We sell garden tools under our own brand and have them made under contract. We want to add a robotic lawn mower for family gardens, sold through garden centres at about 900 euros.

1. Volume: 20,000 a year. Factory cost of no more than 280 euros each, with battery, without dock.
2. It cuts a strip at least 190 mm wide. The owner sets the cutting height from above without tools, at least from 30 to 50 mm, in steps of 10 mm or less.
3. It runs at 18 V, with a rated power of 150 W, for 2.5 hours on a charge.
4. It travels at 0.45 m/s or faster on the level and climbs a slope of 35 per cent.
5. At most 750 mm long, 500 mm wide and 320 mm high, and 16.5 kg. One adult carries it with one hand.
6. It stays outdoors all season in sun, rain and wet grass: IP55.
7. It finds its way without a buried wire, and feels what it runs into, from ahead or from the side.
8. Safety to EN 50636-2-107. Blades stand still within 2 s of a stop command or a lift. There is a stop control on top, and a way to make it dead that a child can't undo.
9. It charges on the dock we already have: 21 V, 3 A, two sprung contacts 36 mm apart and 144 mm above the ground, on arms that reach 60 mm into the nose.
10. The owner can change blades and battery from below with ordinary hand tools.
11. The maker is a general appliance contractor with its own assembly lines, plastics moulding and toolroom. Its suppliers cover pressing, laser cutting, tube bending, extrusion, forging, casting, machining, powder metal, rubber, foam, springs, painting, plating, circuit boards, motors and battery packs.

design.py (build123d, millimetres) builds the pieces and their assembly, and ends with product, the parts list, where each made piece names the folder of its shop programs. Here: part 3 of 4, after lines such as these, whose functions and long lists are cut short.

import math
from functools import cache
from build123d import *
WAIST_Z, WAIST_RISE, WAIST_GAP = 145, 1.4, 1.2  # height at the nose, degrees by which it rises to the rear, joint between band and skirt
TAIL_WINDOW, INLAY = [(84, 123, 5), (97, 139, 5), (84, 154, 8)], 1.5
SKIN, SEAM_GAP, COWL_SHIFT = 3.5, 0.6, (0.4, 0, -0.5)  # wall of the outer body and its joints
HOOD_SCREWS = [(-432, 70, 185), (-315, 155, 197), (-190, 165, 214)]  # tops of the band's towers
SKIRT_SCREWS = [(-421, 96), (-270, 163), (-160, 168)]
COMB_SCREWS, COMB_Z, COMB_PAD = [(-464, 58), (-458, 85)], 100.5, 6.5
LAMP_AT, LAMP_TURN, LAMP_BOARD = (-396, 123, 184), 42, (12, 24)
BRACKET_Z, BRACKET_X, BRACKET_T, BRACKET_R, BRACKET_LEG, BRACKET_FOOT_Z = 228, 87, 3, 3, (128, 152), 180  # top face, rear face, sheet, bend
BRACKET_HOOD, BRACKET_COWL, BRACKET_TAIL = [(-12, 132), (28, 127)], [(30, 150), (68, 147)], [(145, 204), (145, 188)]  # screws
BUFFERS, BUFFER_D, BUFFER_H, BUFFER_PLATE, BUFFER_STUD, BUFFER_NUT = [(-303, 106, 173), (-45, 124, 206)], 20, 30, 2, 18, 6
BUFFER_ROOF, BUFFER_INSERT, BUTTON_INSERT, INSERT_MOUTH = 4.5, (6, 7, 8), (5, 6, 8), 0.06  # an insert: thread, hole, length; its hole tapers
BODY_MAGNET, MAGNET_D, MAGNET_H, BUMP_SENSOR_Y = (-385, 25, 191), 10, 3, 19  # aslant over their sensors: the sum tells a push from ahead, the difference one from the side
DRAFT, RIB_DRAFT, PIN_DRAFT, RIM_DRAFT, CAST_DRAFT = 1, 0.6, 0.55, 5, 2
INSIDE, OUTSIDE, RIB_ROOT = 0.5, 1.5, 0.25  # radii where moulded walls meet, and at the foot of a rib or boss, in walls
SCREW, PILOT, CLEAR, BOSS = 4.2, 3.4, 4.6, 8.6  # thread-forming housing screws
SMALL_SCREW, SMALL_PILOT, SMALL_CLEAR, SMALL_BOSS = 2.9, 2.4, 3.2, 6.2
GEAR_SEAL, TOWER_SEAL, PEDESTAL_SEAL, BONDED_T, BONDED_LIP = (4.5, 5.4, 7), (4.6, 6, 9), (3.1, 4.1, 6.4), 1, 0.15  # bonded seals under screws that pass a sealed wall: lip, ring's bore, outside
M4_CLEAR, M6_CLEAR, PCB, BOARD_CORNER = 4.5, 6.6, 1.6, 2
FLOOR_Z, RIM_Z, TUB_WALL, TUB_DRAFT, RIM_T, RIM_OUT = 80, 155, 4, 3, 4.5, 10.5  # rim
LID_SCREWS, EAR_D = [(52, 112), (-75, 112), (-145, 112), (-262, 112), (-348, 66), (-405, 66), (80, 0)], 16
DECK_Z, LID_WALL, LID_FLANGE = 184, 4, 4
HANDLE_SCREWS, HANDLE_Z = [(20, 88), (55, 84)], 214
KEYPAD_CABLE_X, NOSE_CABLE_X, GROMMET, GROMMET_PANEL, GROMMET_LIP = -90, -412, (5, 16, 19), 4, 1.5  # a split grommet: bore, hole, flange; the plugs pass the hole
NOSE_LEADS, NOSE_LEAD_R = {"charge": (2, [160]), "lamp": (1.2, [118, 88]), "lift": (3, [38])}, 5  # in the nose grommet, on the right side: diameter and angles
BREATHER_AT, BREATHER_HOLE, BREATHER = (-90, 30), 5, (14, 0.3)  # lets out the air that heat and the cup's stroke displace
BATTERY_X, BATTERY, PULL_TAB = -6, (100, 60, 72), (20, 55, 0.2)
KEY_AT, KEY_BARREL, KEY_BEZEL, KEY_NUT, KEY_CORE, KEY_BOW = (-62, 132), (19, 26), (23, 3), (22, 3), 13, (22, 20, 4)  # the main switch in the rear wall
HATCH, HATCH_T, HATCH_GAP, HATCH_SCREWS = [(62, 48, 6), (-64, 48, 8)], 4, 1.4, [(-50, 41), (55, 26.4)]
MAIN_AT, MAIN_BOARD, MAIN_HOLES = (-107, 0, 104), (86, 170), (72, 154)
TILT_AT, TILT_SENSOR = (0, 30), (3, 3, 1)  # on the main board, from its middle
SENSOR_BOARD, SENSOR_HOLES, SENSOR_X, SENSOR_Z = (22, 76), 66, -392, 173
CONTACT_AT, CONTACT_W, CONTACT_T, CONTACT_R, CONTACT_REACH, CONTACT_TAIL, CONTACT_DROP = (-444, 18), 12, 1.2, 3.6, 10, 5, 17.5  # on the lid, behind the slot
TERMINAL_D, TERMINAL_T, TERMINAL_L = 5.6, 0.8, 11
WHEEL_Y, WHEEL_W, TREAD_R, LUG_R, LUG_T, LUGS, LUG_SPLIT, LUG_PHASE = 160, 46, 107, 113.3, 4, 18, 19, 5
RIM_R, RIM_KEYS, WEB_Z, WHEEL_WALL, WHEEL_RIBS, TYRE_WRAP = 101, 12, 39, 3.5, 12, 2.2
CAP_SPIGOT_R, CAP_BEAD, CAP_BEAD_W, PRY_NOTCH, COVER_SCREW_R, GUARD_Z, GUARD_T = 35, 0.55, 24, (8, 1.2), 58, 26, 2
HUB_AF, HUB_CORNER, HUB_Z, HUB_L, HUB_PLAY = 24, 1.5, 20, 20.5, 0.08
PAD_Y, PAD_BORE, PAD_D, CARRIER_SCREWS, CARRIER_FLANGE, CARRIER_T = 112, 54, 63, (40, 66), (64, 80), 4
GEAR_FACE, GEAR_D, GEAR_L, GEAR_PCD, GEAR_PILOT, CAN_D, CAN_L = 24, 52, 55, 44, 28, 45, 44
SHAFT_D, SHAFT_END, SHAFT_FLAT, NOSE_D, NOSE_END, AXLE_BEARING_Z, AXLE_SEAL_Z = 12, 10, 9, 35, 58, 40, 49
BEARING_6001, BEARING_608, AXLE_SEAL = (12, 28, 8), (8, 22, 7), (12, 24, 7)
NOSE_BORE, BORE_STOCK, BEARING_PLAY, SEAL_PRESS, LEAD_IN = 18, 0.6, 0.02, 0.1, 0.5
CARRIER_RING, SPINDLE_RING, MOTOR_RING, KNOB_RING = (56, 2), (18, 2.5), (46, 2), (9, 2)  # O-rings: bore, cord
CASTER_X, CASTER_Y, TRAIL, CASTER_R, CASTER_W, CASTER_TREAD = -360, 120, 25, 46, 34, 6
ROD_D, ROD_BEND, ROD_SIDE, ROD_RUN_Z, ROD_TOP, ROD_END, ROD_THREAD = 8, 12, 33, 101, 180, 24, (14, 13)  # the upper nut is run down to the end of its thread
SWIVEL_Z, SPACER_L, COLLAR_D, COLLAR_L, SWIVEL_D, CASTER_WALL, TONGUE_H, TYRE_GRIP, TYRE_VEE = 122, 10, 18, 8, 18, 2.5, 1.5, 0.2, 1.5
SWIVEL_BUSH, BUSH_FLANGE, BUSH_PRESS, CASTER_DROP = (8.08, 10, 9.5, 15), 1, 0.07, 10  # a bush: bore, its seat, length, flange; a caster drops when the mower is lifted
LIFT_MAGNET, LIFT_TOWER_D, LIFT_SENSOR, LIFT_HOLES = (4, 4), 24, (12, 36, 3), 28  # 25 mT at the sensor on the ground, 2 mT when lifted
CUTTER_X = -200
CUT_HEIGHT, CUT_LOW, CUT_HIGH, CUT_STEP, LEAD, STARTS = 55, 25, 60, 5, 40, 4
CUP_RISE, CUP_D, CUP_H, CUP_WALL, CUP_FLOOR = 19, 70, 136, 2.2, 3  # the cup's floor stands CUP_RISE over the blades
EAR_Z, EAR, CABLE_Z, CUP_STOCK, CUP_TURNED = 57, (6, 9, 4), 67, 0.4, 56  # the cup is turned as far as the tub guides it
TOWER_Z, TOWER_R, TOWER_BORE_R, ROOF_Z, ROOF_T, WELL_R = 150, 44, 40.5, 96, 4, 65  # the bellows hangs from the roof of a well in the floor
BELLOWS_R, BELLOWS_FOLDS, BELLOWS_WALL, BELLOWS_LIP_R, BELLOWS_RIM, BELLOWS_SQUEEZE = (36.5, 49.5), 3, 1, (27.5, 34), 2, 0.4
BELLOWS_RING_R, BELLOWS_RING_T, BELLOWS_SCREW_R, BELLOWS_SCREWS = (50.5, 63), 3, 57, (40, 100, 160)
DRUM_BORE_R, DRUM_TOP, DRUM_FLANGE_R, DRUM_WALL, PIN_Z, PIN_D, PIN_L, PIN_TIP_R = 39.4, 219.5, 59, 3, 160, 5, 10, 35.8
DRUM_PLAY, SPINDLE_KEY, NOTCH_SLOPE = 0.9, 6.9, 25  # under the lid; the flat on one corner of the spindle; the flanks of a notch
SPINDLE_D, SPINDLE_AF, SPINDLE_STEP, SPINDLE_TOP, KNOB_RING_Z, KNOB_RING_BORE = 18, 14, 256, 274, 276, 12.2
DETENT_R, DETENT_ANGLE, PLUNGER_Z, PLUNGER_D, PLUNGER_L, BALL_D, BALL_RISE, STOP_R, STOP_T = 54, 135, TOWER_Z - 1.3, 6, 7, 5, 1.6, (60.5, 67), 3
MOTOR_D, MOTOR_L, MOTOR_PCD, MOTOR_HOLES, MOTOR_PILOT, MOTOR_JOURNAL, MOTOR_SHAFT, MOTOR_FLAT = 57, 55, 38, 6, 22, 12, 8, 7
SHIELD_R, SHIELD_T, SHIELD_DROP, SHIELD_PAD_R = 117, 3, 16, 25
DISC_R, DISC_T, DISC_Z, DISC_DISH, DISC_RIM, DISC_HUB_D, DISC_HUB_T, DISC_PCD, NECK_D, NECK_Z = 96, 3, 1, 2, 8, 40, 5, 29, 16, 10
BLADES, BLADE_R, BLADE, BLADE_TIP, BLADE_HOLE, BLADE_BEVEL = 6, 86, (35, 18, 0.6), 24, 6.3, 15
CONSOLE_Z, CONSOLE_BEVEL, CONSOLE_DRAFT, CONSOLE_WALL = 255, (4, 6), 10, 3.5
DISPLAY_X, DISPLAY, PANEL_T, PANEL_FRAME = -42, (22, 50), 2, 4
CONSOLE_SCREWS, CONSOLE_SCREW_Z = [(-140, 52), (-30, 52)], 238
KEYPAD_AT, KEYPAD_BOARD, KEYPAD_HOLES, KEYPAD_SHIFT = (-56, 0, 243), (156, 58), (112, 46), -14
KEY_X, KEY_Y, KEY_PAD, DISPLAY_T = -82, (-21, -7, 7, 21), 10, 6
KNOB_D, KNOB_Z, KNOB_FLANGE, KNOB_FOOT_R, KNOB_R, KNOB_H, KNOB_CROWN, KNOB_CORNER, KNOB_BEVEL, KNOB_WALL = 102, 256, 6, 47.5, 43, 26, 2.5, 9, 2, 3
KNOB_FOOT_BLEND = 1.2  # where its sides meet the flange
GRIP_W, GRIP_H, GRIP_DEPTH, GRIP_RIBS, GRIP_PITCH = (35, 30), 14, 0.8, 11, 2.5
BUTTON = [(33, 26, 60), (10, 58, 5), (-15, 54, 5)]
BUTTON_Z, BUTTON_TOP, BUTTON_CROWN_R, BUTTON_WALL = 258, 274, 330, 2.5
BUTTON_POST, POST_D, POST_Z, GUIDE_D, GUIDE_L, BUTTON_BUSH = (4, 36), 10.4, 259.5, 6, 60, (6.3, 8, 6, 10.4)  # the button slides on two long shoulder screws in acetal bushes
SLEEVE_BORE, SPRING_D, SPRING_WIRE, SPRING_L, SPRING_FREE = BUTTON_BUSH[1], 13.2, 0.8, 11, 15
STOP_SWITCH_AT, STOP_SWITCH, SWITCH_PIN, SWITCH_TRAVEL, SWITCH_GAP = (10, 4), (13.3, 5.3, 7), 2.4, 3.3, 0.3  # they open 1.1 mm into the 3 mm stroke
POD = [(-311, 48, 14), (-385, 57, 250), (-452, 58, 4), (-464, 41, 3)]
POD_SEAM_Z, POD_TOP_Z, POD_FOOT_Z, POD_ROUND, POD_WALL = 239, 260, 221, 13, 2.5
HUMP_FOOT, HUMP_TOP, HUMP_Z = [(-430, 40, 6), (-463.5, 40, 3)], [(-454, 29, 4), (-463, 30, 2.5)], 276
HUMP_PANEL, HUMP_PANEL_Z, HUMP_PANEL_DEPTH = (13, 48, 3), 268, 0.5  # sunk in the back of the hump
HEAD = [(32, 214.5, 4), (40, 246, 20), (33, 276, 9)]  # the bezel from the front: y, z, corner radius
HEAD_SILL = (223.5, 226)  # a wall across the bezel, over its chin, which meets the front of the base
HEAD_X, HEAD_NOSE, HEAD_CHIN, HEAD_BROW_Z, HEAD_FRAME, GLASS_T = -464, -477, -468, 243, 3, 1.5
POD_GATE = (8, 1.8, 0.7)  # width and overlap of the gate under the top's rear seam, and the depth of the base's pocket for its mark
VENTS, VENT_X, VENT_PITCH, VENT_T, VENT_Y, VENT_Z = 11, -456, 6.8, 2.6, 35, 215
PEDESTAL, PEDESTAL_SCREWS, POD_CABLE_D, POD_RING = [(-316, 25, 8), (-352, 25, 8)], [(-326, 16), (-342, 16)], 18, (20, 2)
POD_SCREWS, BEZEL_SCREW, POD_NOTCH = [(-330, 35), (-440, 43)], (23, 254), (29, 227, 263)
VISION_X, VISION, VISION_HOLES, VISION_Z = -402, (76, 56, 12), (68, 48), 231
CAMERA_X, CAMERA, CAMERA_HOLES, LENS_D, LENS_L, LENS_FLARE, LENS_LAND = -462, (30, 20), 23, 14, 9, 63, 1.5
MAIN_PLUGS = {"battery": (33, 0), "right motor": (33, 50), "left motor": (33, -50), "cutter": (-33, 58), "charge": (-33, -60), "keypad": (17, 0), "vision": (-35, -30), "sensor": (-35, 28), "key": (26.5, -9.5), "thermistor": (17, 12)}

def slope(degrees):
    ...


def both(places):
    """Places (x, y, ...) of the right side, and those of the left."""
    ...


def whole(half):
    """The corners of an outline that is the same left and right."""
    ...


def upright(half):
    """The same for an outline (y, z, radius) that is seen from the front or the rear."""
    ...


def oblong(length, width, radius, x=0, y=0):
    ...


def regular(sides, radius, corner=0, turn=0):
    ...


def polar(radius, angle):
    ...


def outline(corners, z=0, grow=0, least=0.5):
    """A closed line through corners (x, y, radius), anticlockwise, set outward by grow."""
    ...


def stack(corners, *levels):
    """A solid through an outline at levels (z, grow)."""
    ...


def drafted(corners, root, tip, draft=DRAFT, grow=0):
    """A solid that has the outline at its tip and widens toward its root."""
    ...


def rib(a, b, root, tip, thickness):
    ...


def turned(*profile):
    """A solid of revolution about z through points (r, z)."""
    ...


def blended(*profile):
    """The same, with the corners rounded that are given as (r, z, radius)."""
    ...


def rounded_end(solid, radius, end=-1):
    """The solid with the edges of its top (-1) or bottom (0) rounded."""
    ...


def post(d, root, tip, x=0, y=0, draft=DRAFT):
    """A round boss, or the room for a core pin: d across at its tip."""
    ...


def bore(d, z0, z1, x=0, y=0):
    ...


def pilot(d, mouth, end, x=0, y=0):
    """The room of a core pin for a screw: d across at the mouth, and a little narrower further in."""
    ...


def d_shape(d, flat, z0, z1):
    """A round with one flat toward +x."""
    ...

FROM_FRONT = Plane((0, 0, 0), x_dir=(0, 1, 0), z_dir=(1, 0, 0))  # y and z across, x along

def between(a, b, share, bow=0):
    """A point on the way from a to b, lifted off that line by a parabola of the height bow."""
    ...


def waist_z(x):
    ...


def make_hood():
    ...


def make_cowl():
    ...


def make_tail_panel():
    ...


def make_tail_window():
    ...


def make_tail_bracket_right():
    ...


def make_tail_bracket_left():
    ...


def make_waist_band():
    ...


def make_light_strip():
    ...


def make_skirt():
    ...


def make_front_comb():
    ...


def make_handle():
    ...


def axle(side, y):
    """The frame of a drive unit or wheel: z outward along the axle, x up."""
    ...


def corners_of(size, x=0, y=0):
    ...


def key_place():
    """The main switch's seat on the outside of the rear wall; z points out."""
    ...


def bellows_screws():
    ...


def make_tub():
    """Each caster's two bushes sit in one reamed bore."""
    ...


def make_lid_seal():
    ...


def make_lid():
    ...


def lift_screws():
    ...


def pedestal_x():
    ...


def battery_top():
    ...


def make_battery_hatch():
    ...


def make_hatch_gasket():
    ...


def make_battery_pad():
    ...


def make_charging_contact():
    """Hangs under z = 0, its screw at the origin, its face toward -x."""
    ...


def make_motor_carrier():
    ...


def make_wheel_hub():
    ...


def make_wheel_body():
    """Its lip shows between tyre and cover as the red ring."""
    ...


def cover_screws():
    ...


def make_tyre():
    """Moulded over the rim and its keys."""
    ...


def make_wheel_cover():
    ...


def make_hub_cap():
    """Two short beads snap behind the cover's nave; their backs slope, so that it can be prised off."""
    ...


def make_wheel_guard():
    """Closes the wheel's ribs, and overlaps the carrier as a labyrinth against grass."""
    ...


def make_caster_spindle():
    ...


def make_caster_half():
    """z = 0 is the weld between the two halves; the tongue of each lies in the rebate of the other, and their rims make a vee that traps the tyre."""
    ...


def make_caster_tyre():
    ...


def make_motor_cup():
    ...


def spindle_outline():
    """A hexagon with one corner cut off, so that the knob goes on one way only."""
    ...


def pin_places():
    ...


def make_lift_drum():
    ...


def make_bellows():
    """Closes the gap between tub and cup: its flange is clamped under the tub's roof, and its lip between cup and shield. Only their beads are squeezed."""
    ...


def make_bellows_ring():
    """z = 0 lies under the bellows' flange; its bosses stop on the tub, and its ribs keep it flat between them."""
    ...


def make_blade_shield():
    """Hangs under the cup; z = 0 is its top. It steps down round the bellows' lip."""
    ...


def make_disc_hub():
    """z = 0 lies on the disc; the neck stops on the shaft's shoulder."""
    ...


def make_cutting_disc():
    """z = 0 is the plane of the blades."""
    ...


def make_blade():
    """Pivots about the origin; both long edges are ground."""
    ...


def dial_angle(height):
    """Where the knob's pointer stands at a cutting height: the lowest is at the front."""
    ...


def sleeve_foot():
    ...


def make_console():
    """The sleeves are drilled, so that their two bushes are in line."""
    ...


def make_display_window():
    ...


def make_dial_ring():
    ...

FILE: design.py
def make_height_knob():
    """z = 0 is its underside; the pointer lies toward +x."""
    r, w, lean = KNOB_D / 2, KNOB_WALL, (KNOB_FOOT_R - KNOB_R) * math.cos(math.radians(36))
    face, top, rise = KNOB_R * math.cos(math.radians(36)), KNOB_H + KNOB_CROWN, KNOB_H - KNOB_FLANGE
    dome = (KNOB_R ** 2 + KNOB_CROWN ** 2) / (2 * KNOB_CROWN)
    five, socket, grip_r = regular(5, KNOB_R, KNOB_CORNER), SPINDLE_TOP + 0.3 - KNOB_Z, KNOB_RING_BORE / 2
    crown = lambda inset: Pos(0, 0, top - dome) * Rot(90, 0, 0) * Solid.make_sphere(dome - inset)
    side = Plane((face, 0, KNOB_H), x_dir=(0, 1, 0), z_dir=(rise, 0, lean))
    with BuildPart() as grip:
        add(side * stack([(GRIP_W[0] / 2, 3, 0), (-GRIP_W[0] / 2, 3, 0), (-GRIP_W[1] / 2, -GRIP_H, 0), (GRIP_W[1] / 2, -GRIP_H, 0)], (-GRIP_DEPTH, -0.6), (1, 0.75)))
        add([side * stack(oblong(GRIP_PITCH - 0.6, GRIP_H + 10, 0, (i - GRIP_RIBS // 2) * GRIP_PITCH, -GRIP_H / 2), (-GRIP_DEPTH - 0.1, 0), (-0.1, -0.6)) for i in range(GRIP_RIBS)], mode=Mode.SUBTRACT)
    with BuildPart() as knob:
        add(stack(five, (KNOB_FLANGE - 1, lean * (rise + 1) / rise), (KNOB_H - KNOB_BEVEL / 2, lean * KNOB_BEVEL / 2 / rise), (top + 1, -KNOB_CROWN - KNOB_BEVEL)) & crown(0))
        add(turned((0, 0), (r, 0), (r - 0.1, 3), (r - 2, 4.5), (KNOB_FOOT_R - 1, KNOB_FLANGE), (0, KNOB_FLANGE)))
        fillet(knob.edges(Select.NEW), KNOB_FOOT_BLEND)
        add([post(KNOB_D - 2 * w - 1, -1, KNOB_FLANGE - w - 0.5), rounded_end((stack(five, (1, lean * (KNOB_H - 1) / rise - w), (top, -lean * KNOB_CROWN / rise - w)) & crown(w)).solid(), INSIDE * w)], mode=Mode.SUBTRACT)
        add(post(SPINDLE_AF + 6.5, top - w + 0.3, SPINDLE_STEP - KNOB_Z))
        fillet(knob.edges(Select.NEW), INSIDE * w)
        add(Rot(0, 0, -dial_angle(CUT_HEIGHT)) * drafted(spindle_outline(), SPINDLE_STEP - KNOB_Z - 1, socket, RIB_DRAFT, -0.05), mode=Mode.SUBTRACT)
        add(turned((0, socket - 0.3), (grip_r + 0.7, socket - 0.3), (grip_r + 0.03, socket + 1), (grip_r - 0.02, top - w - 1), (0, top - w - 1)), mode=Mode.SUBTRACT)  # squeezes the spindle's ring
        with PolarLocations(0, 5, 36):
            add(grip.part, mode=Mode.SUBTRACT)
        add(drafted(oblong(18, 1.6, 0.7, 22), top, top - 1.8, 5), mode=Mode.SUBTRACT)  # pointer
    return knob.part


def switch_top():
    return KEYPAD_AT[2] + PCB + STOP_SWITCH[2] + SWITCH_TRAVEL


def make_button_bush():
    return flanged_bush(BUTTON_BUSH)


def make_stop_button():
    crown = lambda inset: FROM_FRONT * bore(2 * (BUTTON_CROWN_R - inset), -40, 60, 0, BUTTON_TOP - BUTTON_CROWN_R)
    seat, arm, (_, insert, depth), (stem_x, stem_y) = CONSOLE_Z + SPRING_L, SPRING_D / 2 + 1, BUTTON_INSERT, STOP_SWITCH_AT
    with BuildPart() as button:
        add(drafted(whole(BUTTON), BUTTON_Z, BUTTON_TOP + 1, 3, -0.9) & crown(0))
        fillet(button.faces().sort_by(Axis.Z)[-1].edges(), 2)
        add(rounded_end((drafted(whole(BUTTON), BUTTON_Z - 1, BUTTON_TOP, 3, -0.9 - BUTTON_WALL) & crown(BUTTON_WALL)).solid(), INSIDE * BUTTON_WALL), mode=Mode.SUBTRACT)
        for x, y in both([BUTTON_POST]):
            add([post(POST_D, BUTTON_TOP - 3.5, POST_Z, x, y, RIB_DRAFT), rib((x - arm, y), (x + arm, y), BUTTON_TOP - 3.5, seat, 1.5), rib((x, y - arm), (x, y + arm), BUTTON_TOP - 3.5, seat, 1.5)])
            add(pilot(insert + INSERT_MOUTH, POST_Z, POST_Z + depth + 2.5, x, y), mode=Mode.SUBTRACT)  # for a brass insert
        add([rib((stem_x - x, -y), (stem_x + x, y), BUTTON_TOP - 1.5, switch_top() + SWITCH_GAP, 1.6) for x, y in ((0, stem_y + 2), (3, 0))])  # presses the switches
    return button.part


# ---- Camera pod

def pod_body(end, inset=0):
    """The pod from its seam to its top or foot, with a rounded edge; inset gives the room inside."""
    way, reach = math.copysign(1, end - POD_SEAM_Z), abs(end - POD_SEAM_Z) - inset
    levels = [(POD_SEAM_Z + way * reach * math.sin(a) - way * bool(inset) * (a == 0), -inset - (POD_ROUND - inset) * (1 - math.cos(a)) - 0.9 * math.sin(a)) for a in map(math.radians, (0, 20, 40, 60, 78))]
    levels[-1] = (POD_SEAM_Z + way * reach, levels[-1][1])
    nose = lambda grow: [(x + (grow + inset) * share, y, r) for (x, y, r), share in zip(POD, (0, 0, 0.75, 0.9))]  # the front stays nearly upright
    return Solid.make_loft([outline(whole(nose(grow)), z, grow, 2) for z, grow in levels])


def pod_notch():
    y, low, high = POD_NOTCH
    return FROM_FRONT * stack(upright([(y - 1, low, 0), (y, POD_SEAM_Z, 0), (y - 1.5, high, 0)]), (HEAD_X - 5, 0), (HEAD_X + 8, 0))


def hump(inset):
    foot = POD_TOP_Z - 8 - 2 * inset
    return Solid.make_loft([outline(whole(HUMP_FOOT), foot, -inset, 1.5), outline(whole(HUMP_TOP), HUMP_Z - inset, -inset, 1.5)], ruled=True)


def hump_panel():
    foot, top = Vector(HUMP_FOOT[0][0], 0, POD_TOP_Z - 8), Vector(HUMP_TOP[0][0], 0, HUMP_Z)
    back = Plane(between(foot, top, (HUMP_PANEL_Z - foot.Z) / (top.Z - foot.Z)), x_dir=foot - top, z_dir=(foot - top).cross(Vector(0, 1, 0)))
    return back * stack(oblong(*HUMP_PANEL), (-HUMP_PANEL_DEPTH, -0.8), (HUMP_PANEL_DEPTH, 0.8))

def make_pod_top():
    ceiling, r, root = POD_TOP_Z - POD_WALL, SMALL_BOSS / 2, RIB_ROOT * POD_WALL
    boss = blended((0, POD_SEAM_Z), (r, POD_SEAM_Z), (r + 0.3, ceiling + 0.02, root), (r + 1.2, ceiling + 0.02), (r + 1.2, ceiling + 0.5), (0, ceiling + 0.5)) - pilot(SMALL_PILOT, POD_SEAM_Z, ceiling - 1)
    with BuildPart() as top:
        add([pod_body(POD_TOP_Z), hump(0)])
        add([pod_body(POD_TOP_Z, POD_WALL), rounded_end(hump(POD_WALL), INSIDE * POD_WALL), pod_notch(), hump_panel()], mode=Mode.SUBTRACT)
        with Locations(*both(POD_SCREWS)):
            add(boss)
    return top.part


def make_pod_base():
    floor, (tab_y, tab_z), tab_x = POD_FOOT_Z + POD_WALL, BEZEL_SCREW, HEAD_X + 9
    with BuildPart() as room:
        add(pod_body(POD_FOOT_Z, POD_WALL))
        add([post(10.5, floor - 1, POD_SEAM_Z, x, y) for x, y in both(POD_SCREWS)], mode=Mode.SUBTRACT)
    with BuildPart() as base:
        add(pod_body(POD_FOOT_Z))
        add([drafted(oblong(VENT_T, 2 * VENT_Y - 2, 1, VENT_X + i * VENT_PITCH), POD_FOOT_Z + 1, VENT_Z, 3) for i in range(VENTS)])  # cooling fins
        add([room.part, pod_notch()], mode=Mode.SUBTRACT)
        add(drafted(oblong(2 * POD_GATE[1], POD_GATE[0] + 2, 0.5, POD[0][0]), POD_SEAM_Z + 1, POD_SEAM_Z - POD_GATE[2]), mode=Mode.SUBTRACT)
        add([post(SMALL_BOSS, floor - 1, floor + 9, x, y) for x, y in both(PEDESTAL_SCREWS)] + [post(GROMMET[2] + 2, floor - 1, POD_FOOT_Z + GROMMET_PANEL, pedestal_x())])
        add([post(SMALL_BOSS, floor - 1, VISION_Z, x, y) - pilot(SMALL_PILOT, VISION_Z, floor - 1, x, y) for x, y in corners_of(VISION_HOLES, VISION_X)])
        for y in (tab_y, -tab_y):  # forks for the bezel's screws
            add(drafted(oblong(2, 10, 0, tab_x + 1, y), floor - 1, tab_z + 3, RIB_DRAFT))
            add(FROM_FRONT * stack([(y - SMALL_CLEAR / 2, tab_z - 2, 0), (y + SMALL_CLEAR / 2, tab_z - 2, 0), (y + SMALL_CLEAR / 2 + 0.1, tab_z + 4, 0), (y - SMALL_CLEAR / 2 - 0.1, tab_z + 4, 0)], (tab_x - 1, 0), (tab_x + 3, 0)), mode=Mode.SUBTRACT)
        add([post(6.2, VENT_Z - 1, POD_SEAM_Z - POD_WALL, x, y) + bore(SMALL_CLEAR, POD_SEAM_Z - POD_WALL - 1, POD_SEAM_Z + 1, x, y) for x, y in both(POD_SCREWS)], mode=Mode.SUBTRACT)
        add([pilot(SMALL_PILOT, POD_FOOT_Z, floor + 7.5, x, y) for x, y in both(PEDESTAL_SCREWS)] + [pilot(GROMMET[1] + 0.1, POD_FOOT_Z + GROMMET_PANEL, POD_FOOT_Z - 1, pedestal_x())], mode=Mode.SUBTRACT)
    return base.part


def head_front(back):
    """All that lies more than back behind the face of the pod, whose chin recedes; along x."""
    low, high = HEAD[0][1] - 5, HEAD[-1][1] + 5
    return Plane.XZ * stack([(HEAD_CHIN + back, low, 0), (HEAD_X + 20, low, 0), (HEAD_X + 20, high, 0), (HEAD_NOSE + back - 0.7, high, 0), (HEAD_NOSE + back + 0.7, HEAD_BROW_Z, 60)], (-60, 0), (60, 0))


def head(grow, back, end=HEAD_X):
    return FROM_FRONT * stack(upright(HEAD), (end, grow), (HEAD_NOSE - 2, grow - 2)) & head_front(back)


def head_rooms():
    """The bezel's inside: the camera's room over the sill, whose rim is sealed all round against base and top, and the open hollow of the chin."""
    sill = Pos(0, 0, sum(HEAD_SILL) / 2) * FROM_FRONT.location * drafted(oblong(4 * HEAD[0][0], HEAD_SILL[1] - HEAD_SILL[0], 0), HEAD_NOSE, HEAD_X + 5)
    rooms = []
    for room in (head(-POD_WALL, GLASS_T + POD_WALL, HEAD_X + 4) - sill).solids():
        front = [edge for face in room.faces() if face.normal_at().X < -0.7 for edge in face.edges() if edge.bounding_box().size.Y < HEAD[0][0] or abs(edge.center().Z - HEAD_BROW_Z) > 15]
        corners = [edge for edge in room.edges() if edge.bounding_box().size.X > 4 and sill.distance_to(edge) < 0.01]
        rooms.append(room.fillet(INSIDE * POD_WALL, front + corners))
    return rooms


def make_pod_bezel():
    eye, lens = LENS_D / 2 + 0.3, CAMERA_X - LENS_L + 0.5
    flare = lambda r, x, *behind: FROM_FRONT * Pos(0, POD_SEAM_Z) * turned(*(behind or [(0, x)]), (r, x), (r + (x - HEAD_NOSE) * slope(LENS_FLARE), HEAD_NOSE), (0, HEAD_NOSE))
    with BuildPart() as bezel:
        add(head(0, 0))
        add(FROM_FRONT * stack(upright(HEAD), (HEAD_X + 1, -HEAD_FRAME - 2.2), (HEAD_NOSE - 2, -HEAD_FRAME - 1.8)) - head_front(GLASS_T + 0.1), mode=Mode.SUBTRACT)  # the window's seat
        add(head_rooms(), mode=Mode.SUBTRACT)
        add(flare(eye + LENS_LAND, lens + LENS_LAND) & head_front(GLASS_T + 1))  # a collar behind the flare, which ends in a land round the lens
        for y, z, end in [(side * BEZEL_SCREW[0], BEZEL_SCREW[1], HEAD_X + 9) for side in (1, -1)] + [(side * CAMERA_HOLES / 2, POD_SEAM_Z, CAMERA_X) for side in (1, -1)]:
            add(FROM_FRONT * (post(SMALL_BOSS, HEAD_NOSE, end, y, z) - pilot(SMALL_PILOT, end, HEAD_NOSE + 7.5, y, z)) & head_front(GLASS_T + 1))
        add(flare(eye, lens, (0, CAMERA_X), (eye, CAMERA_X)), mode=Mode.SUBTRACT)  # flared, to clear the camera's view
    return bezel.part


def make_pod_window():
    with BuildPart() as window:
        add(FROM_FRONT * stack(upright(HEAD), (HEAD_X + 1, -HEAD_FRAME - 2.4), (HEAD_NOSE - 2, -HEAD_FRAME - 2.7)) & head_front(0))
        add(head_front(GLASS_T), mode=Mode.SUBTRACT)
    return window.part


# ---- Boards and springs

def board(size, holes):
    with BuildPart() as bare:
        with BuildSketch():
            RectangleRounded(*size, BOARD_CORNER)
            with Locations(*holes):
                Circle(SMALL_CLEAR / 2, mode=Mode.SUBTRACT)
        extrude(amount=PCB)
    return bare.part


def make_main_board():
    return board(MAIN_BOARD, corners_of(MAIN_HOLES))


def make_keypad_board():
    return board(KEYPAD_BOARD, corners_of(KEYPAD_HOLES, KEYPAD_SHIFT))


def make_sensor_board():
    return board(SENSOR_BOARD, both([(0, SENSOR_HOLES / 2)]))


def make_lamp_board():
    return board(LAMP_BOARD, [(0, 0)])


def make_button_spring():
    return ring(SPRING_D - 2 * SPRING_WIRE, SPRING_D, SPRING_L)


# ---- Bought parts

def round_part(*profile):
    with BuildPart() as part:
        add(turned(*profile))
    return part.part


def ring(inner, outer, length, edge=0, z=0):
    r, a, top = outer / 2, inner / 2, z + length
    return round_part((a, z), *([(r - edge, z), (r, z + edge), (r, top - edge), (r - edge, top)] if edge else [(r, z), (r, top)]), (a, top))


def flanged_bush(size):
    """Its flange stands on z = 0."""
    inner, hole, length, flange = size
    outer, end = hole + BUSH_PRESS, BUSH_FLANGE - length
    return round_part((inner / 2, end), (outer / 2 - 0.3, end), (outer / 2, end + 0.8), (outer / 2, 0), (flange / 2, 0), (flange / 2, BUSH_FLANGE), (inner / 2 + 0.3, BUSH_FLANGE), (inner / 2, BUSH_FLANGE - 0.3))


def make_magnet(d, height):
    return round_part((0, 0), (d / 2 - 0.15, 0), (d / 2, 0.2), (d / 2, height - 0.2), (d / 2 - 0.15, height), (0, height))


def make_tapping_screw(d, length):
    r, head = d / 2, 0.95 * d
    with BuildPart() as screw:
        add(turned((0, -length), (0.1 * d, -length), (r, 0.8 * d - length), (r, 0), (head, 0), (head, 0.48 * d), (0.62 * d, 0.83 * d), (0, 0.83 * d)))
        add(stack(regular(6, 0.42 * d), (0.38 * d, 0), (d, 0)), mode=Mode.SUBTRACT)
    return screw.part


def socket_screw(d, length, head, key):
    """head: points (r, z) from its rim up to its top."""
    with BuildPart() as screw:
        add(turned((0, -length), (0.39 * d, -length), (d / 2, 0.11 * d - length), (d / 2, 0), *head, (0, head[-1][1])))
        add(stack(regular(6, key / math.sqrt(3)), (0.45 * head[-1][1], 0), (2 * d, 0)), mode=Mode.SUBTRACT)
    return screw.part


def make_cap_screw(d, length):
    """ISO 4762."""
    r = 0.75 * d + 0.5
    return socket_screw(d, length, [(r, 0), (r, 0.9 * d), (0.9 * r, d)], d - 1)


def make_button_screw(d, length):
    """ISO 7380."""
    r, key = {4: (3.8, 2.5), 6: (5.25, 4)}[d]
    return socket_screw(d, length, [(r, 0), (r, 0.08 * d), (0.9 * r, 0.22 * d), (0.45 * r, 0.55 * d)], key)


def make_blade_screw():
    """The blade swings on the shoulder; z = 0 is the shoulder's face."""
    shoulder = BLADE_HOLE / 2 - 0.15
    return socket_screw(4, 6, [(shoulder, 0), (shoulder, DISC_Z), (6, DISC_Z), (6, DISC_Z + 1), (3, DISC_Z + 3)], 3)


def make_guide_screw():
    """ISO 7379 6 x 60, M5; z = 0 is the end of its shoulder."""
    r, top = GUIDE_D / 2, GUIDE_L + 4.5
    with BuildPart() as screw:
        add(turned((0, -9.5), (2, -9.5), (2.5, -9), (2.5, -2.4), (1.93, -2.4), (1.93, 0), (r, 0), (r, GUIDE_L), (5, GUIDE_L), (5, top - 0.4), (4.6, top), (0, top)))
        add(stack(regular(6, 3 / math.sqrt(3)), (top - 2.4, 0), (top + 1, 0)), mode=Mode.SUBTRACT)
    return screw.part


def make_insert(size):
    """Melted in below z = 0."""
    return ring(*size, z=-size[2])


def make_seal_ring(size):
    """The steel of a bonded seal, which the screw clamps; it lies under z = 0."""
    return ring(*size[1:], BONDED_T, z=-BONDED_T)


def make_seal_lip(size):
    r, w, t = size[0] / 2, size[1] / 2, BONDED_T
    side = [(0, 0.3 * t), (0.25, -BONDED_LIP), (0.5, -BONDED_LIP), (1, 0)]
    return round_part(*((r + a * (w - r), z - t) for a, z in side), *((r + a * (w - r), -z) for a, z in side[::-1]))


def make_lock_nut():
    """ISO 7040 M8."""
    with BuildPart() as nut:
        add(stack(regular(6, 13 / math.sqrt(3)), (0, 0), (6.8, 0)) & turned((0, 0), (6.4, 0), (7.6, 0.9), (7.6, 5.9), (6.4, 6.8), (0, 6.8)))
        add(turned((0, 6.8), (6.1, 6.8), (5.2, 9.2), (0, 9.2)))
        Cylinder(ROD_D / 2, 20, mode=Mode.SUBTRACT)
    return nut.part


COLLAR_SCREW = Pos(-COLLAR_D / 2, 0, (COLLAR_L + 1) / 2) * Rot(0, -90, 0)


def make_collar():
    """Its shoulder, at z = 0, bears on a bearing's inner ring."""
    with BuildPart() as collar:
        add(turned((ROD_D / 2, 0), (6, 0), (6, 1), (COLLAR_D / 2, 1), (COLLAR_D / 2, COLLAR_L), (ROD_D / 2, COLLAR_L)))
        add(COLLAR_SCREW * bore(4, -6, 1), mode=Mode.SUBTRACT)
    return collar.part


def make_set_screw():
    """ISO 4026 M4 x 5."""
    with BuildPart() as screw:
        add(turned((0, -5), (1.25, -5), (2, -4.25), (2, 0), (0, 0)))
        add(stack(regular(6, 2 / math.sqrt(3)), (-1.5, 0), (1, 0)), mode=Mode.SUBTRACT)
    return screw.part


def make_bearing_inner(size):
    d, outside, width = size
    return ring(d, d + 0.32 * (outside - d), width)


def make_bearing_outer(size):
    d, outside, width = size
    return ring(d + 0.32 * (outside - d) + 0.6, outside, width, 0.3)


def make_o_ring(size):
    with BuildPart() as o_ring:
        Torus((size[0] + size[1]) / 2, size[1] / 2)
    return o_ring.part


def make_shaft_seal(size):
    """DIN 3760 AS; its closed side lies on z = 0."""
    r, h, w = size[0] / 2, (size[1] - size[0]) / 2, size[2]
    case = [(0.93, 0), (1, 0.1), (1, 0.9), (0.93, 1), (0.76, 1), (0.72, 0.95), (0.72, 0.28)]
    lip = [(0.3, 0.28), (0.25, 0.42), (0.3, 0.56), (0.41, 0.66), (0.3, 0.76), (0.36, 0.8), (0.36, 0.88), (0.3, 0.95), (0.23, 0.95), (0, 0.72), (0.205, 0.28), (0.22, 0)]
    return round_part(*[(r + a * h, b * w) for a, b in case], *[(r + a * w, b * w) for a, b in lip])


def make_grommet(size):
    """Its flange lies on z = 0."""
    (a, groove, r), barb = (d / 2 for d in size), -GROMMET_PANEL
    return round_part((a, GROMMET_LIP), (r - 0.8, GROMMET_LIP), (r, 0), (groove, 0), (groove, barb), (groove + 0.6, barb), (groove - 0.6, barb - GROMMET_LIP), (a, barb - GROMMET_LIP))


def nose_leads(kind, side):
    """Where the leads of one side pass the nose grommet, from its middle."""
    return [polar(NOSE_LEAD_R, side * angle) for angle in NOSE_LEADS[kind][1]]


def make_nose_grommet():
    """Each lead has a bore of its own."""
    with BuildPart() as grommet:
        add(make_grommet((0, *GROMMET[1:])))
        add([bore(d, -2 * GROMMET_PANEL, GROMMET_PANEL, x, y) for kind, (d, _) in NOSE_LEADS.items() for side in (1, -1) for x, y in nose_leads(kind, side)], mode=Mode.SUBTRACT)
    return grommet.part


def make_buffer_stud():
    """The buffer stands on z = 0, with its M6 stud upward."""
    r, top = BUFFER_D / 2 - 0.3, BUFFER_H + BUFFER_STUD
    return round_part((0, BUFFER_H - BUFFER_PLATE), (r, BUFFER_H - BUFFER_PLATE), (r, BUFFER_H), (3, BUFFER_H), (3, top - 0.7), (2.3, top), (0, top))


def make_buffer_rubber():
    r, top = BUFFER_D / 2, BUFFER_H - BUFFER_PLATE
    return round_part((0, BUFFER_NUT + 1), (4.7, BUFFER_NUT + 1), (4.7, BUFFER_PLATE), (r, BUFFER_PLATE), (r, top), (0, top))


def make_buffer_foot():
    r = BUFFER_D / 2 - 0.3
    return round_part((3, 0), (r, 0), (r, BUFFER_PLATE), (4.7, BUFFER_PLATE), (4.7, BUFFER_NUT + 1), (0, BUFFER_NUT + 1), (0, BUFFER_NUT), (3, BUFFER_NUT))


def make_plunger_sleeve():
    """Its collar stands on z = 0."""
    r, inside = PLUNGER_D / 2, BALL_D / 2 + 0.05
    return round_part((0, 1 - PLUNGER_L), (r - 0.3, 1 - PLUNGER_L), (r, 1.5 - PLUNGER_L), (r, 0), (r + 0.3, 0), (r + 0.3, 1), (inside - 0.18, 1), (inside, 0.5), (inside, 1.5 - PLUNGER_L), (0, 1.5 - PLUNGER_L))


def make_plunger_ball():
    with BuildPart() as ball:
        Sphere(BALL_D / 2)
    return ball.part


def make_gearmotor_case():
    """z = 0 is its mounting face."""
    r, can, back = GEAR_D / 2, CAN_D / 2, -GEAR_L - CAN_L
    with BuildPart() as case:
        add(turned((0, back), (can - 1.5, back), (can, back + 1.5), (can, -GEAR_L), (r - 1, -GEAR_L), (r, 1 - GEAR_L), (r, -0.5), (r - 0.5, 0), (GEAR_PILOT / 2, 0), (GEAR_PILOT / 2, 2), (0, 2)))
        add([bore(SHAFT_D + 0.1, -20, 3), *(bore(4, -8, 1, *polar(GEAR_PCD / 2, 45 + 90 * i)) for i in range(4))], mode=Mode.SUBTRACT)
    return case.part


def shaft(journal, d, flat, root, shoulder, end, thread):
    """A motor's shaft that steps down at its shoulder to an end with a flat and a tapped hole."""
    with BuildPart() as part:
        add(turned((0, root), (journal / 2, root), (journal / 2, shoulder - 0.2), (journal / 2 - 0.2, shoulder), (0, shoulder)))
        add(d_shape(d, flat, shoulder, end) & turned((0, shoulder), (d / 2 + 1, shoulder), (d / 2 + 1, end - 3), (d / 2 - 0.5, end), (0, end)))
        add(bore(thread, end - 2.5 * thread, end + 1), mode=Mode.SUBTRACT)
    return part.part


def make_gearmotor_shaft():
    shoulder = WHEEL_Y + HUB_Z - PAD_Y - GEAR_FACE
    return shaft(SHAFT_D - BEARING_PLAY, SHAFT_END, SHAFT_FLAT, -19.9, shoulder, shoulder + HUB_L - 0.5, 6)


def make_cutter_stator():
    """z = 0 is its mounting face."""
    r = MOTOR_D / 2
    with BuildPart() as case:
        add(turned((0, -MOTOR_L), (r - 2, -MOTOR_L), (r, 2 - MOTOR_L), (r, -0.5), (r - 0.5, 0), (MOTOR_PILOT / 2, 0), (MOTOR_PILOT / 2, 2), (0, 2)))
        add([bore(MOTOR_JOURNAL + 0.1, -40, 3), *(bore(4, -8, 1, *polar(MOTOR_PCD / 2, 360 * i / MOTOR_HOLES)) for i in range(MOTOR_HOLES))], mode=Mode.SUBTRACT)
    return case.part


def make_cutter_rotor():
    end = CUP_RISE + CUP_FLOOR - DISC_Z - DISC_T - DISC_DISH
    return shaft(MOTOR_JOURNAL, MOTOR_SHAFT, MOTOR_FLAT, -39.9, end - NECK_Z, end - 0.5, 4)


def block(length, width, height, corner):
    with BuildPart() as part:
        with BuildSketch():
            RectangleRounded(length, width, corner)
        extrude(amount=height)
    return part.part


def make_stop_switch():
    with BuildPart() as case:
        add(block(*STOP_SWITCH, 0.5))
        add(bore(SWITCH_PIN + 0.1, 1, STOP_SWITCH[2] + 1), mode=Mode.SUBTRACT)
    return case.part


def make_switch_pin():
    return ring(0, SWITCH_PIN, STOP_SWITCH[2] - 1.1, 0.3, 1.1 + SWITCH_TRAVEL)


def make_lift_sensor():
    with BuildPart() as sensor:
        add(block(*LIFT_SENSOR, 3))
        add([bore(SMALL_CLEAR, -1, LIFT_SENSOR[2] + 1, 0, side * LIFT_HOLES / 2) for side in (1, -1)], mode=Mode.SUBTRACT)
    return sensor.part


def make_key_switch():
    """Its bezel stands on z = 0."""
    (d, length), (bezel, high) = KEY_BARREL, KEY_BEZEL
    core = KEY_CORE / 2 + 0.05
    return round_part((0, -length), (d / 2, -length), (d / 2, 0), (bezel / 2, 0), (bezel / 2 - 1.5, high), (core, high), (core, 9 - length), (core + 1.5, 9 - length), (core + 1.5, 6 - length), (0, 6 - length))


def make_key():
    """The key and the switch's captive cylinder, as one; the key can be drawn only when it is off"""
    (wide, long, thick), face = KEY_BOW, KEY_BEZEL[1]
    with BuildPart() as key:
        add([bore(KEY_CORE, 6.1 - KEY_BARREL[1], face), bore(KEY_CORE + 2.8, 6.1 - KEY_BARREL[1], 8.9 - KEY_BARREL[1])])
        add(stack(oblong(7, 2, 0), (face, 0), (face + 4, 0)))
        add(Plane.XZ * stack(oblong(wide, long, 7, 0, face + 3 + long / 2), (-thick / 2, 0), (thick / 2, 0)))
    return key.part


def make_key_nut():
    with BuildPart() as nut:
        add(stack(regular(6, KEY_NUT[0] / math.sqrt(3), 1), (-KEY_NUT[1], 0), (0, 0)))
        Cylinder(KEY_BARREL[0] / 2, 4 * KEY_NUT[1], mode=Mode.SUBTRACT)
    return nut.part


def make_terminal():
    """A ring terminal under z = 0, with its barrel toward +y."""
    t = TERMINAL_T
    with BuildPart() as terminal:
        add([bore(TERMINAL_D, -t, 0), stack(oblong(3, TERMINAL_L - 4, 0, 0, TERMINAL_L / 2 - 2), (-t, 0), (0, 0)), stack(oblong(3.2, 5, 0, 0, TERMINAL_L - 2.5), (-3.2, 0), (0, 0))])
        Cylinder(SMALL_CLEAR / 2, 4 * t, mode=Mode.SUBTRACT)
    return terminal.part


def make_pull_tab():
    """Stuck to the battery's side, with its free end folded under the pack; the origin lies on that edge."""
    wide, long, t = PULL_TAB
    with BuildPart() as tab:
        with BuildSketch(Plane.YZ):
            Polygon((0, 0), (-long, 0), (-long, -t), (t, -t), (t, long), (0, long), align=None)
        extrude(amount=wide / 2, both=True)
    return tab.part


def make_vision_module():
    """A board with a screening can above it, and a heat spreader that reaches down to the fins."""
    length, width, height = VISION
    with BuildPart() as module:
        add(board((length, width), corners_of(VISION_HOLES)))
        add(stack(oblong(length - 18, width - 18, 2), (POD_FOOT_Z + POD_WALL + 0.2 - VISION_Z, 0), (height, 0)))
    return module.part


def make_camera_module():
    """The lens looks along -z."""
    with BuildPart() as module:
        add(board(CAMERA, [(side * CAMERA_HOLES / 2, 0) for side in (1, -1)]))
        add(turned((0, 1 - LENS_L), (4.5, 0.5 - LENS_L), (5, -LENS_L), (LENS_D / 2, -LENS_L), (LENS_D / 2, 0), (0, 0)))
    return module.part


# ---- Where the pieces stand

UP, DOWN, FRONT, REAR, RIGHT, LEFT = [0, 0, 1], [0, 0, -1], [-1, 0, 0], [1, 0, 0], [0, 1, 0], [0, -1, 0]
SIDES = {"right": 1, "left": -1}
FLIP = Rot(180, 0, 0)


def seat(x, y, z, way=UP):
    """The place of a screw whose head stands toward way."""
    return Plane((x, y, z), z_dir=way).location


def copies(name, count, first=1):
    return [f"{name}-{i}" for i in range(first, first + count)]


def share(name, each, i):
    """The copies that belong to the i-th of several like units."""
    return copies(name, each, (i - 1) * each + 1)


def put(what, way, travel=30):
    return {"put": [f"{name}-1" if name[0] != "@" and not name[-1].isdigit() else name for name in ([what] if isinstance(what, str) else what)], "from": way, "travel": travel}


def group(name, first, *steps):
    return {"group": name, "steps": [{"put": put(first, UP)["put"]}, *steps]}


def seals(name, numbers, way, travel):
    """The steps that put bonded seals in, ring and lip as one."""
    return [put([f"{name} ring-{i}", f"{name} lip-{i}"], way, travel) for i in numbers]


def made(name, material, finish, **more):
    return {name: {"folder": name.lower().replace(" ", "_"), "material": material, "finish": finish, **more}}


def tapped(d, pitch, places, z0, z1, male=False):
    return [{"male": male, "d": d, "pitch": pitch, "from": [x, y, z0], "to": [x, y, z1]} for x, y in places]


def cable(d, *through, finish="black rubber"):
    """through: place and direction, and the body if it isn't the chassis."""
    return {"d": d, "finish": finish, "through": [[(*body, "chassis")[0], list(at), list(way)] for at, way, *body in through]}


def plug(name, at=MAIN_AT, plugs=MAIN_PLUGS):
    return at[0] + plugs[name][0], at[1] + plugs[name][1], at[2] + PCB


if __name__ == "__main__":
    wheels = [axle(side, WHEEL_Y) for side in SIDES.values()]
    drives = [axle(side, PAD_Y) for side in SIDES.values()]
    swivels = [Pos(CASTER_X, side * CASTER_Y) for side in SIDES.values()]
    hubs = [place * Pos(TRAIL, 0, CASTER_R) * Rot(-90, 0, 0) for place in swivels]
    ledge, race = SPACER_L / 2, BEARING_608[2]
    races = [place * Pos(0, 0, z) for place in hubs for z in (-ledge - race, ledge)]
    collars = [place for swivel, hub in zip(swivels, hubs) for place in (swivel * Pos(0, 0, SWIVEL_Z - BUSH_FLANGE) * FLIP, hub * Pos(0, 0, ledge + race))]
    nuts = [place for swivel, hub in zip(swivels, hubs) for place in (swivel * Pos(0, 0, RIM_Z + BUSH_FLANGE + CASTER_DROP), hub * FLIP * Pos(0, 0, ledge + race))]
    switches = [Pos(x, y, KEYPAD_AT[2] + PCB) for x, y in both([STOP_SWITCH_AT])]
    terminals = [Pos(x, y, RIM_Z - CONTACT_T) * Rot(0, 0, 180 * (y > 0)) for x, y in both([CONTACT_AT])]
    bellows_ring = Pos(CUTTER_X, 0, ROOF_Z - BELLOWS_RIM + BELLOWS_SQUEEZE)
    cup, disc = Pos(CUTTER_X, 0, CUT_HEIGHT + CUP_RISE), Pos(CUTTER_X, 0, CUT_HEIGHT)
    motor, nave_z = cup * Pos(0, 0, CUP_FLOOR) * FLIP, DISC_Z + DISC_DISH
    pivots = [polar(BLADE_R, 360 * i / BLADES) for i in range(BLADES)]
    motor_holes = [polar(MOTOR_PCD / 2, 360 * i / MOTOR_HOLES) for i in range(MOTOR_HOLES)]
    gear_holes = [polar(GEAR_PCD / 2, 45 + 90 * i) for i in range(4)]
    detent = Vector(CUTTER_X, 0, PLUNGER_Z) + Vector(polar(DETENT_R, DETENT_ANGLE))
    lamps = [Pos(x, y, z) * Rot(0, 0, -math.copysign(LAMP_TURN, y)) for x, y, z in both([LAMP_AT])]
    sensor_at, hatch_z, under_rim = (SENSOR_X, 0, SENSOR_Z), FLOOR_Z - HATCH_GAP, RIM_Z - RIM_T
    sealed = lambda places, z: [seat(x, y, z - BONDED_T, DOWN) for x, y in both(places)]
    handle_screws, console_screws, pedestal_screws = sealed(HANDLE_SCREWS, HANDLE_Z - SKIN), sealed(CONSOLE_SCREWS, CONSOLE_SCREW_Z - SKIN), sealed(PEDESTAL_SCREWS, POD_FOOT_Z - LID_WALL)
    gear_screws = [place * Pos(x, y, GEAR_FACE + CARRIER_T + BONDED_T) for place in drives for x, y in gear_holes]
    screw_9, screw_13, screw_16, screw_22 = make_tapping_screw(SMALL_SCREW, 9.5), make_tapping_screw(SCREW, 13), make_tapping_screw(SCREW, 16), make_tapping_screw(SCREW, 22)
    screw_8, long_small_screw, m4_8 = make_tapping_screw(SMALL_SCREW, 8), make_tapping_screw(SMALL_SCREW, 13), make_button_screw(4, 8)
    carrier, case, axle_shaft, hub, wheel_body, tyre = make_motor_carrier(), make_gearmotor_case(), make_gearmotor_shaft(), make_wheel_hub(), make_wheel_body(), make_tyre()
    cover, cap, guard, spindle, half, caster_tyre = make_wheel_cover(), make_hub_cap(), make_wheel_guard(), make_caster_spindle(), make_caster_half(), make_caster_tyre()
    blade, contact, lamp_board, spring = make_blade(), make_charging_contact(), make_lamp_board(), make_button_spring()
    pin = round_part((0, 0), (PIN_D / 2 - 0.5, 0), (PIN_D / 2, 0.5), (PIN_D / 2, PIN_L - 0.5), (PIN_D / 2 - 0.5, PIN_L), (0, PIN_L))

    assembly = Compound(children=[
        Location() * make_tub(),  # Tub-1
        key_place() * make_key_switch(),  # Key switch-1
        key_place() * make_key(),  # Key-1
        key_place() * Pos(0, 0, -TUB_WALL * math.cos(math.radians(TUB_DRAFT))) * make_key_nut(),  # Key switch nut-1
        Location() * make_lid_seal(),  # Lid seal-1
        Location() * make_lid(),  # Lid-1
        *[seat(x, y, under_rim, DOWN) * screw_16 for x, y in both(LID_SCREWS)],  # Lid screw
        *[place * make_grommet(GROMMET) for place in (seat(KEYPAD_CABLE_X, 0, DECK_Z), cup * seat(0, CUP_D / 2, CABLE_Z, RIGHT), seat(pedestal_x(), 0, POD_FOOT_Z + GROMMET_PANEL))],  # Grommet
        Pos(NOSE_CABLE_X, 0, DECK_Z) * make_nose_grommet(),  # Nose grommet-1
        Pos(*BREATHER_AT, DECK_Z) * ring(0, *BREATHER),  # Breather-1
        Location() * make_handle(),  # Handle-1
        *[place * make_seal_ring(TOWER_SEAL) for place in handle_screws + console_screws],  # Tower seal ring
        *[place * make_seal_lip(TOWER_SEAL) for place in handle_screws + console_screws],  # Tower seal lip
        *[place * screw_16 for place in handle_screws],  # Handle screw
        Pos(BATTERY_X, 0, hatch_z) * block(*BATTERY, 4),  # Battery-1
        Pos(BATTERY_X, 0, battery_top() - 0.3) * make_battery_pad(),  # Battery pad-1
        Pos(BATTERY_X, BATTERY[1] / 2, hatch_z) * make_pull_tab(),  # Pull tab-1
        Location() * make_battery_hatch(),  # Battery hatch-1
        Pos(0, 0, hatch_z - 0.3) * make_hatch_gasket(),  # Hatch gasket-1
        *[seat(x, y, hatch_z - HATCH_T, DOWN) * screw_16 for x, y in both(HATCH_SCREWS)],  # Hatch screw
        Pos(MAIN_AT) * make_main_board(),  # Main board-1
        Pos(MAIN_AT) * Pos(*TILT_AT, PCB) * block(*TILT_SENSOR, 0.2),  # Tilt sensor-1
        *[seat(x, y, MAIN_AT[2] + PCB) * screw_9 for x, y in corners_of(MAIN_HOLES, MAIN_AT[0])],  # Main board screw
        Pos(sensor_at) * make_sensor_board(),  # Sensor board-1
        *[seat(sensor_at[0], y, SENSOR_Z, DOWN) * screw_8 for _, y in both([(0, SENSOR_HOLES / 2)])],  # Sensor board screw
        *[Pos(x, y, DECK_Z) * make_lift_sensor() for x, y in both([(CASTER_X, CASTER_Y)])],  # Lift sensor
        *[seat(x, y, DECK_Z + LIFT_SENSOR[2]) * screw_9 for x, y in both(lift_screws())],  # Lift sensor screw
        *[Pos(x, y, RIM_Z) * contact for x, y in both([CONTACT_AT])],  # Charging contact
        *[place * make_terminal() for place in terminals],  # Contact terminal
        *[seat(x, y, RIM_Z - CONTACT_T - TERMINAL_T, DOWN) * screw_9 for x, y in both([CONTACT_AT])],  # Contact screw

        *[place * carrier for place in drives],  # Motor carrier
        *[place * Pos(0, 0, 0.39 * CARRIER_RING[1]) * make_o_ring(CARRIER_RING) for place in drives],  # Carrier ring
        *[place * Pos(x, y, CARRIER_T) * screw_16 for place in drives for x, y in corners_of(CARRIER_SCREWS)],  # Carrier screw
        *[place * Pos(0, 0, GEAR_FACE) * case for place in drives],  # Gearmotor case
        *[place * Pos(0, 0, GEAR_FACE) * axle_shaft for place in drives],  # Gearmotor shaft
        *[place * make_seal_ring(GEAR_SEAL) for place in gear_screws],  # Gearmotor seal ring
        *[place * make_seal_lip(GEAR_SEAL) for place in gear_screws],  # Gearmotor seal lip
        *[place * make_cap_screw(4, 10) for place in gear_screws],  # Gearmotor screw
        *[place * Pos(0, 0, AXLE_BEARING_Z) * make_bearing_outer(BEARING_6001) for place in drives],  # Axle bearing outer ring
        *[place * Pos(0, 0, AXLE_BEARING_Z) * make_bearing_inner(BEARING_6001) for place in drives],  # Axle bearing inner ring
        *[place * Pos(0, 0, AXLE_SEAL_Z) * make_shaft_seal(AXLE_SEAL) for place in drives],  # Axle seal
        *[place * Pos(0, 0, HUB_Z) * hub for place in wheels],  # Wheel hub
        *[place * wheel_body for place in wheels],  # Wheel body
        *[place * Rot(0, 0, turn) * tyre for place, turn in zip(wheels, (360 / RIM_KEYS, 0))],  # Tyre
        *[place * cover for place in wheels],  # Wheel cover
        *[place * guard for place in wheels],  # Wheel guard

        *[place * seat(x, y, GUARD_Z, DOWN) * screw_22 for place in wheels for x, y in cover_screws()],  # Cover screw
        *[place * Pos(0, 0, HUB_Z + HUB_L + WHEEL_WALL) * ring(6.4, 18, 1.6) for place in wheels],  # Wheel washer
        *[place * Pos(0, 0, HUB_Z + HUB_L + WHEEL_WALL + 1.6) * make_cap_screw(6, 16) for place in wheels],  # Wheel screw
        *[place * Rot(0, 0, 90) * cap for place in wheels],  # Hub cap

        *[place * spindle for place in swivels],  # Caster spindle
        *[place * turn * half for place in hubs for turn in (Pos(), FLIP)],  # Caster half
        *[place * caster_tyre for place in hubs],  # Caster tyre
        *[place * make_bearing_outer(BEARING_608) for place in races],  # Caster bearing outer ring
        *[place * make_bearing_inner(BEARING_608) for place in races],  # Caster bearing inner ring
        *[place * Pos(0, 0, -ledge) * ring(ROD_D + 0.2, 12, SPACER_L) for place in hubs],  # Caster spacer
        *[place * make_collar() for place in collars],  # Caster collar
        *[place * COLLAR_SCREW * make_set_screw() for place in collars],  # Collar screw
        *[place * make_lock_nut() for place in nuts],  # Caster nut
        *[place * end * flanged_bush(SWIVEL_BUSH) for place in swivels for end in (Pos(0, 0, SWIVEL_Z) * FLIP, Pos(0, 0, RIM_Z))],  # Swivel bush
        *[place * Pos(0, 0, ROD_TOP - LIFT_MAGNET[1]) * make_magnet(*LIFT_MAGNET) for place in swivels],  # Lift magnet

        Pos(CUTTER_X, 0) * make_bellows(),  # Bellows-1
        bellows_ring * make_bellows_ring(),  # Bellows ring-1
        *[bellows_ring * seat(x, y, -BELLOWS_RING_T, DOWN) * long_small_screw for x, y in bellows_screws()],  # Bellows screw
        cup * make_motor_cup(),  # Motor cup-1
        motor * Pos(0, 0, 0.39 * MOTOR_RING[1]) * make_o_ring(MOTOR_RING),  # Motor ring-1
        motor * make_cutter_stator(),  # Cutter stator-1
        motor * make_cutter_rotor(),  # Cutter rotor-1
        *[cup * seat(x, y, 0, DOWN) * m4_8 for x, y in motor_holes[::2]],  # Cutter motor screw
        cup * make_blade_shield(),  # Blade shield-1
        *[cup * seat(x, y, -SHIELD_T, DOWN) * make_button_screw(4, 12) for x, y in motor_holes[1::2]],  # Shield screw
        disc * Pos(0, 0, nave_z + DISC_T) * make_disc_hub(),  # Disc hub-1
        disc * Pos(0, 0, nave_z + DISC_T - 1) * ring(4.3, 12, 1),  # Hub washer-1
        disc * seat(0, 0, nave_z + DISC_T - 1, DOWN) * m4_8,  # Hub screw-1
        disc * make_cutting_disc(),  # Cutting disc-1
        *[disc * seat(*polar(DISC_PCD / 2, 120 * i), nave_z, DOWN) * m4_8 for i in range(3)],  # Disc screw
        *[disc * seat(x, y, DISC_Z, DOWN) * make_insert((4, 5, 6)) for x, y in pivots],  # Blade insert
        *[disc * Rot(0, 0, 360 * i / BLADES) * Pos(BLADE_R, 0) * blade for i in range(BLADES)],  # Blade
        *[disc * seat(x, y, DISC_Z, DOWN) * make_blade_screw() for x, y in pivots],  # Blade screw
        Pos(CUTTER_X, 0) * make_lift_drum(),  # Lift drum-1
        *[Pos(CUTTER_X, 0) * place * pin for place in pin_places()],  # Drum pin
        Pos(detent) * make_plunger_sleeve(),  # Plunger sleeve-1
        Pos(detent) * Pos(0, 0, 1 + BALL_RISE - BALL_D / 2) * make_plunger_ball(),  # Plunger ball-1
        Pos(CUTTER_X, 0, DRUM_TOP + DRUM_PLAY + 1) * make_o_ring(SPINDLE_RING),  # Spindle ring-1
        Pos(CUTTER_X, 0, KNOB_RING_Z + KNOB_RING[1] / 2) * make_o_ring(KNOB_RING),  # Knob ring-1
        Pos(CUTTER_X, 0, KNOB_Z) * Rot(0, 0, dial_angle(CUT_HEIGHT)) * make_height_knob(),  # Height knob-1

        Location() * make_console(),  # Console-1
        *[place * screw_16 for place in console_screws],  # Console screw
        Location() * make_display_window(),  # Display window-1
        Pos(CUTTER_X, 0, CONSOLE_Z - INLAY) * make_dial_ring(),  # Dial ring-1
        Pos(KEYPAD_AT) * make_keypad_board(),  # Keypad board-1
        *[seat(x, y, KEYPAD_AT[2], DOWN) * screw_8 for x, y in corners_of(KEYPAD_HOLES, KEYPAD_AT[0] + KEYPAD_SHIFT)],  # Keypad screw
        Pos(DISPLAY_X, 0, KEYPAD_AT[2] + PCB) * block(DISPLAY[0] + 2, DISPLAY[1] + 4, DISPLAY_T, 1),  # Display-1
        *[Pos(KEY_X, y, KEYPAD_AT[2] + PCB) * block(KEY_PAD, KEY_PAD, 8, 0.5) for y in KEY_Y],  # Key pad
        Location() * make_stop_button(),  # Stop button-1
        *[Pos(x, y, CONSOLE_Z) * spring for x, y in both([BUTTON_POST])],  # Button spring
        *[seat(x, y, POST_Z, DOWN) * make_insert(BUTTON_INSERT) for x, y in both([BUTTON_POST])],  # Button insert
        *[seat(x, y, POST_Z, DOWN) * make_guide_screw() for x, y in both([BUTTON_POST])],  # Button screw
        *[place * make_button_bush() for x, y in both([BUTTON_POST]) for place in (seat(x, y, sleeve_foot(), DOWN), seat(x, y, CONSOLE_Z))],  # Button bush
        *[place * make_stop_switch() for place in switches],  # Stop switch
        *[place * make_switch_pin() for place in switches],  # Switch pin

        Location() * make_hood(),  # Hood-1
        Location() * make_cowl(),  # Cowl-1
        Location() * make_tail_panel(),  # Tail panel-1
        Location() * make_tail_window(),  # Tail window-1
        Location() * make_tail_bracket_right(),  # Tail bracket right-1
        Location() * make_tail_bracket_left(),  # Tail bracket left-1
        *[seat(x, y, BRACKET_Z - BRACKET_T, DOWN) * screw_13 for x, y in both(BRACKET_HOOD + BRACKET_COWL)],  # Bracket screw
        *[seat(BRACKET_X - BRACKET_T, side * y, z, FRONT) * screw_13 for y, z in BRACKET_TAIL for side in SIDES.values()],  # Tail screw
        Location() * make_light_strip(),  # Light strip-1
        Location() * make_waist_band(),  # Waist band-1
        *[seat(x, y, z - SKIN, DOWN) * screw_13 for x, y, z in both(HOOD_SCREWS)],  # Hood screw
        *[place * lamp_board for place in lamps],  # Lamp board
        *[place * Pos(0, 0, PCB) * screw_9 for place in lamps],  # Lamp screw
        Location() * make_skirt(),  # Skirt-1
        *[seat(x, y, waist_z(x) - SKIN - WAIST_GAP, DOWN) * screw_16 for x, y in both(SKIRT_SCREWS)],  # Skirt screw
        Location() * make_front_comb(),  # Front comb-1
        *[seat(x, y, COMB_Z - COMB_PAD, DOWN) * screw_16 for x, y in both(COMB_SCREWS)],  # Comb screw
        *[Pos(at) * make_magnet(MAGNET_D, MAGNET_H) for at in both([BODY_MAGNET])],  # Body magnet
        *[seat(x, y, z + BUFFER_H, DOWN) * make_insert(BUFFER_INSERT) for x, y, z in both(BUFFERS)],  # Buffer insert
        *[Pos(at) * make_buffer_stud() for at in both(BUFFERS)],  # Buffer stud
        *[Pos(at) * make_buffer_rubber() for at in both(BUFFERS)],  # Buffer rubber
        *[Pos(at) * make_buffer_foot() for at in both(BUFFERS)],  # Buffer foot
        *[seat(x, y, z - BUFFER_ROOF, DOWN) * make_button_screw(6, 10) for x, y, z in both(BUFFERS)],  # Buffer screw

        Pos(pedestal_x(), 0, POD_FOOT_Z - 0.39 * POD_RING[1]) * make_o_ring(POD_RING),  # Pod ring-1
        Location() * make_pod_base(),  # Pod base-1
        Location() * make_pod_top(),  # Pod top-1
        Location() * make_pod_bezel(),  # Pod bezel-1
        Location() * make_pod_window(),  # Pod window-1
        *[seat(x, y, POD_SEAM_Z - POD_WALL, DOWN) * screw_9 for x, y in both(POD_SCREWS)],  # Pod screw
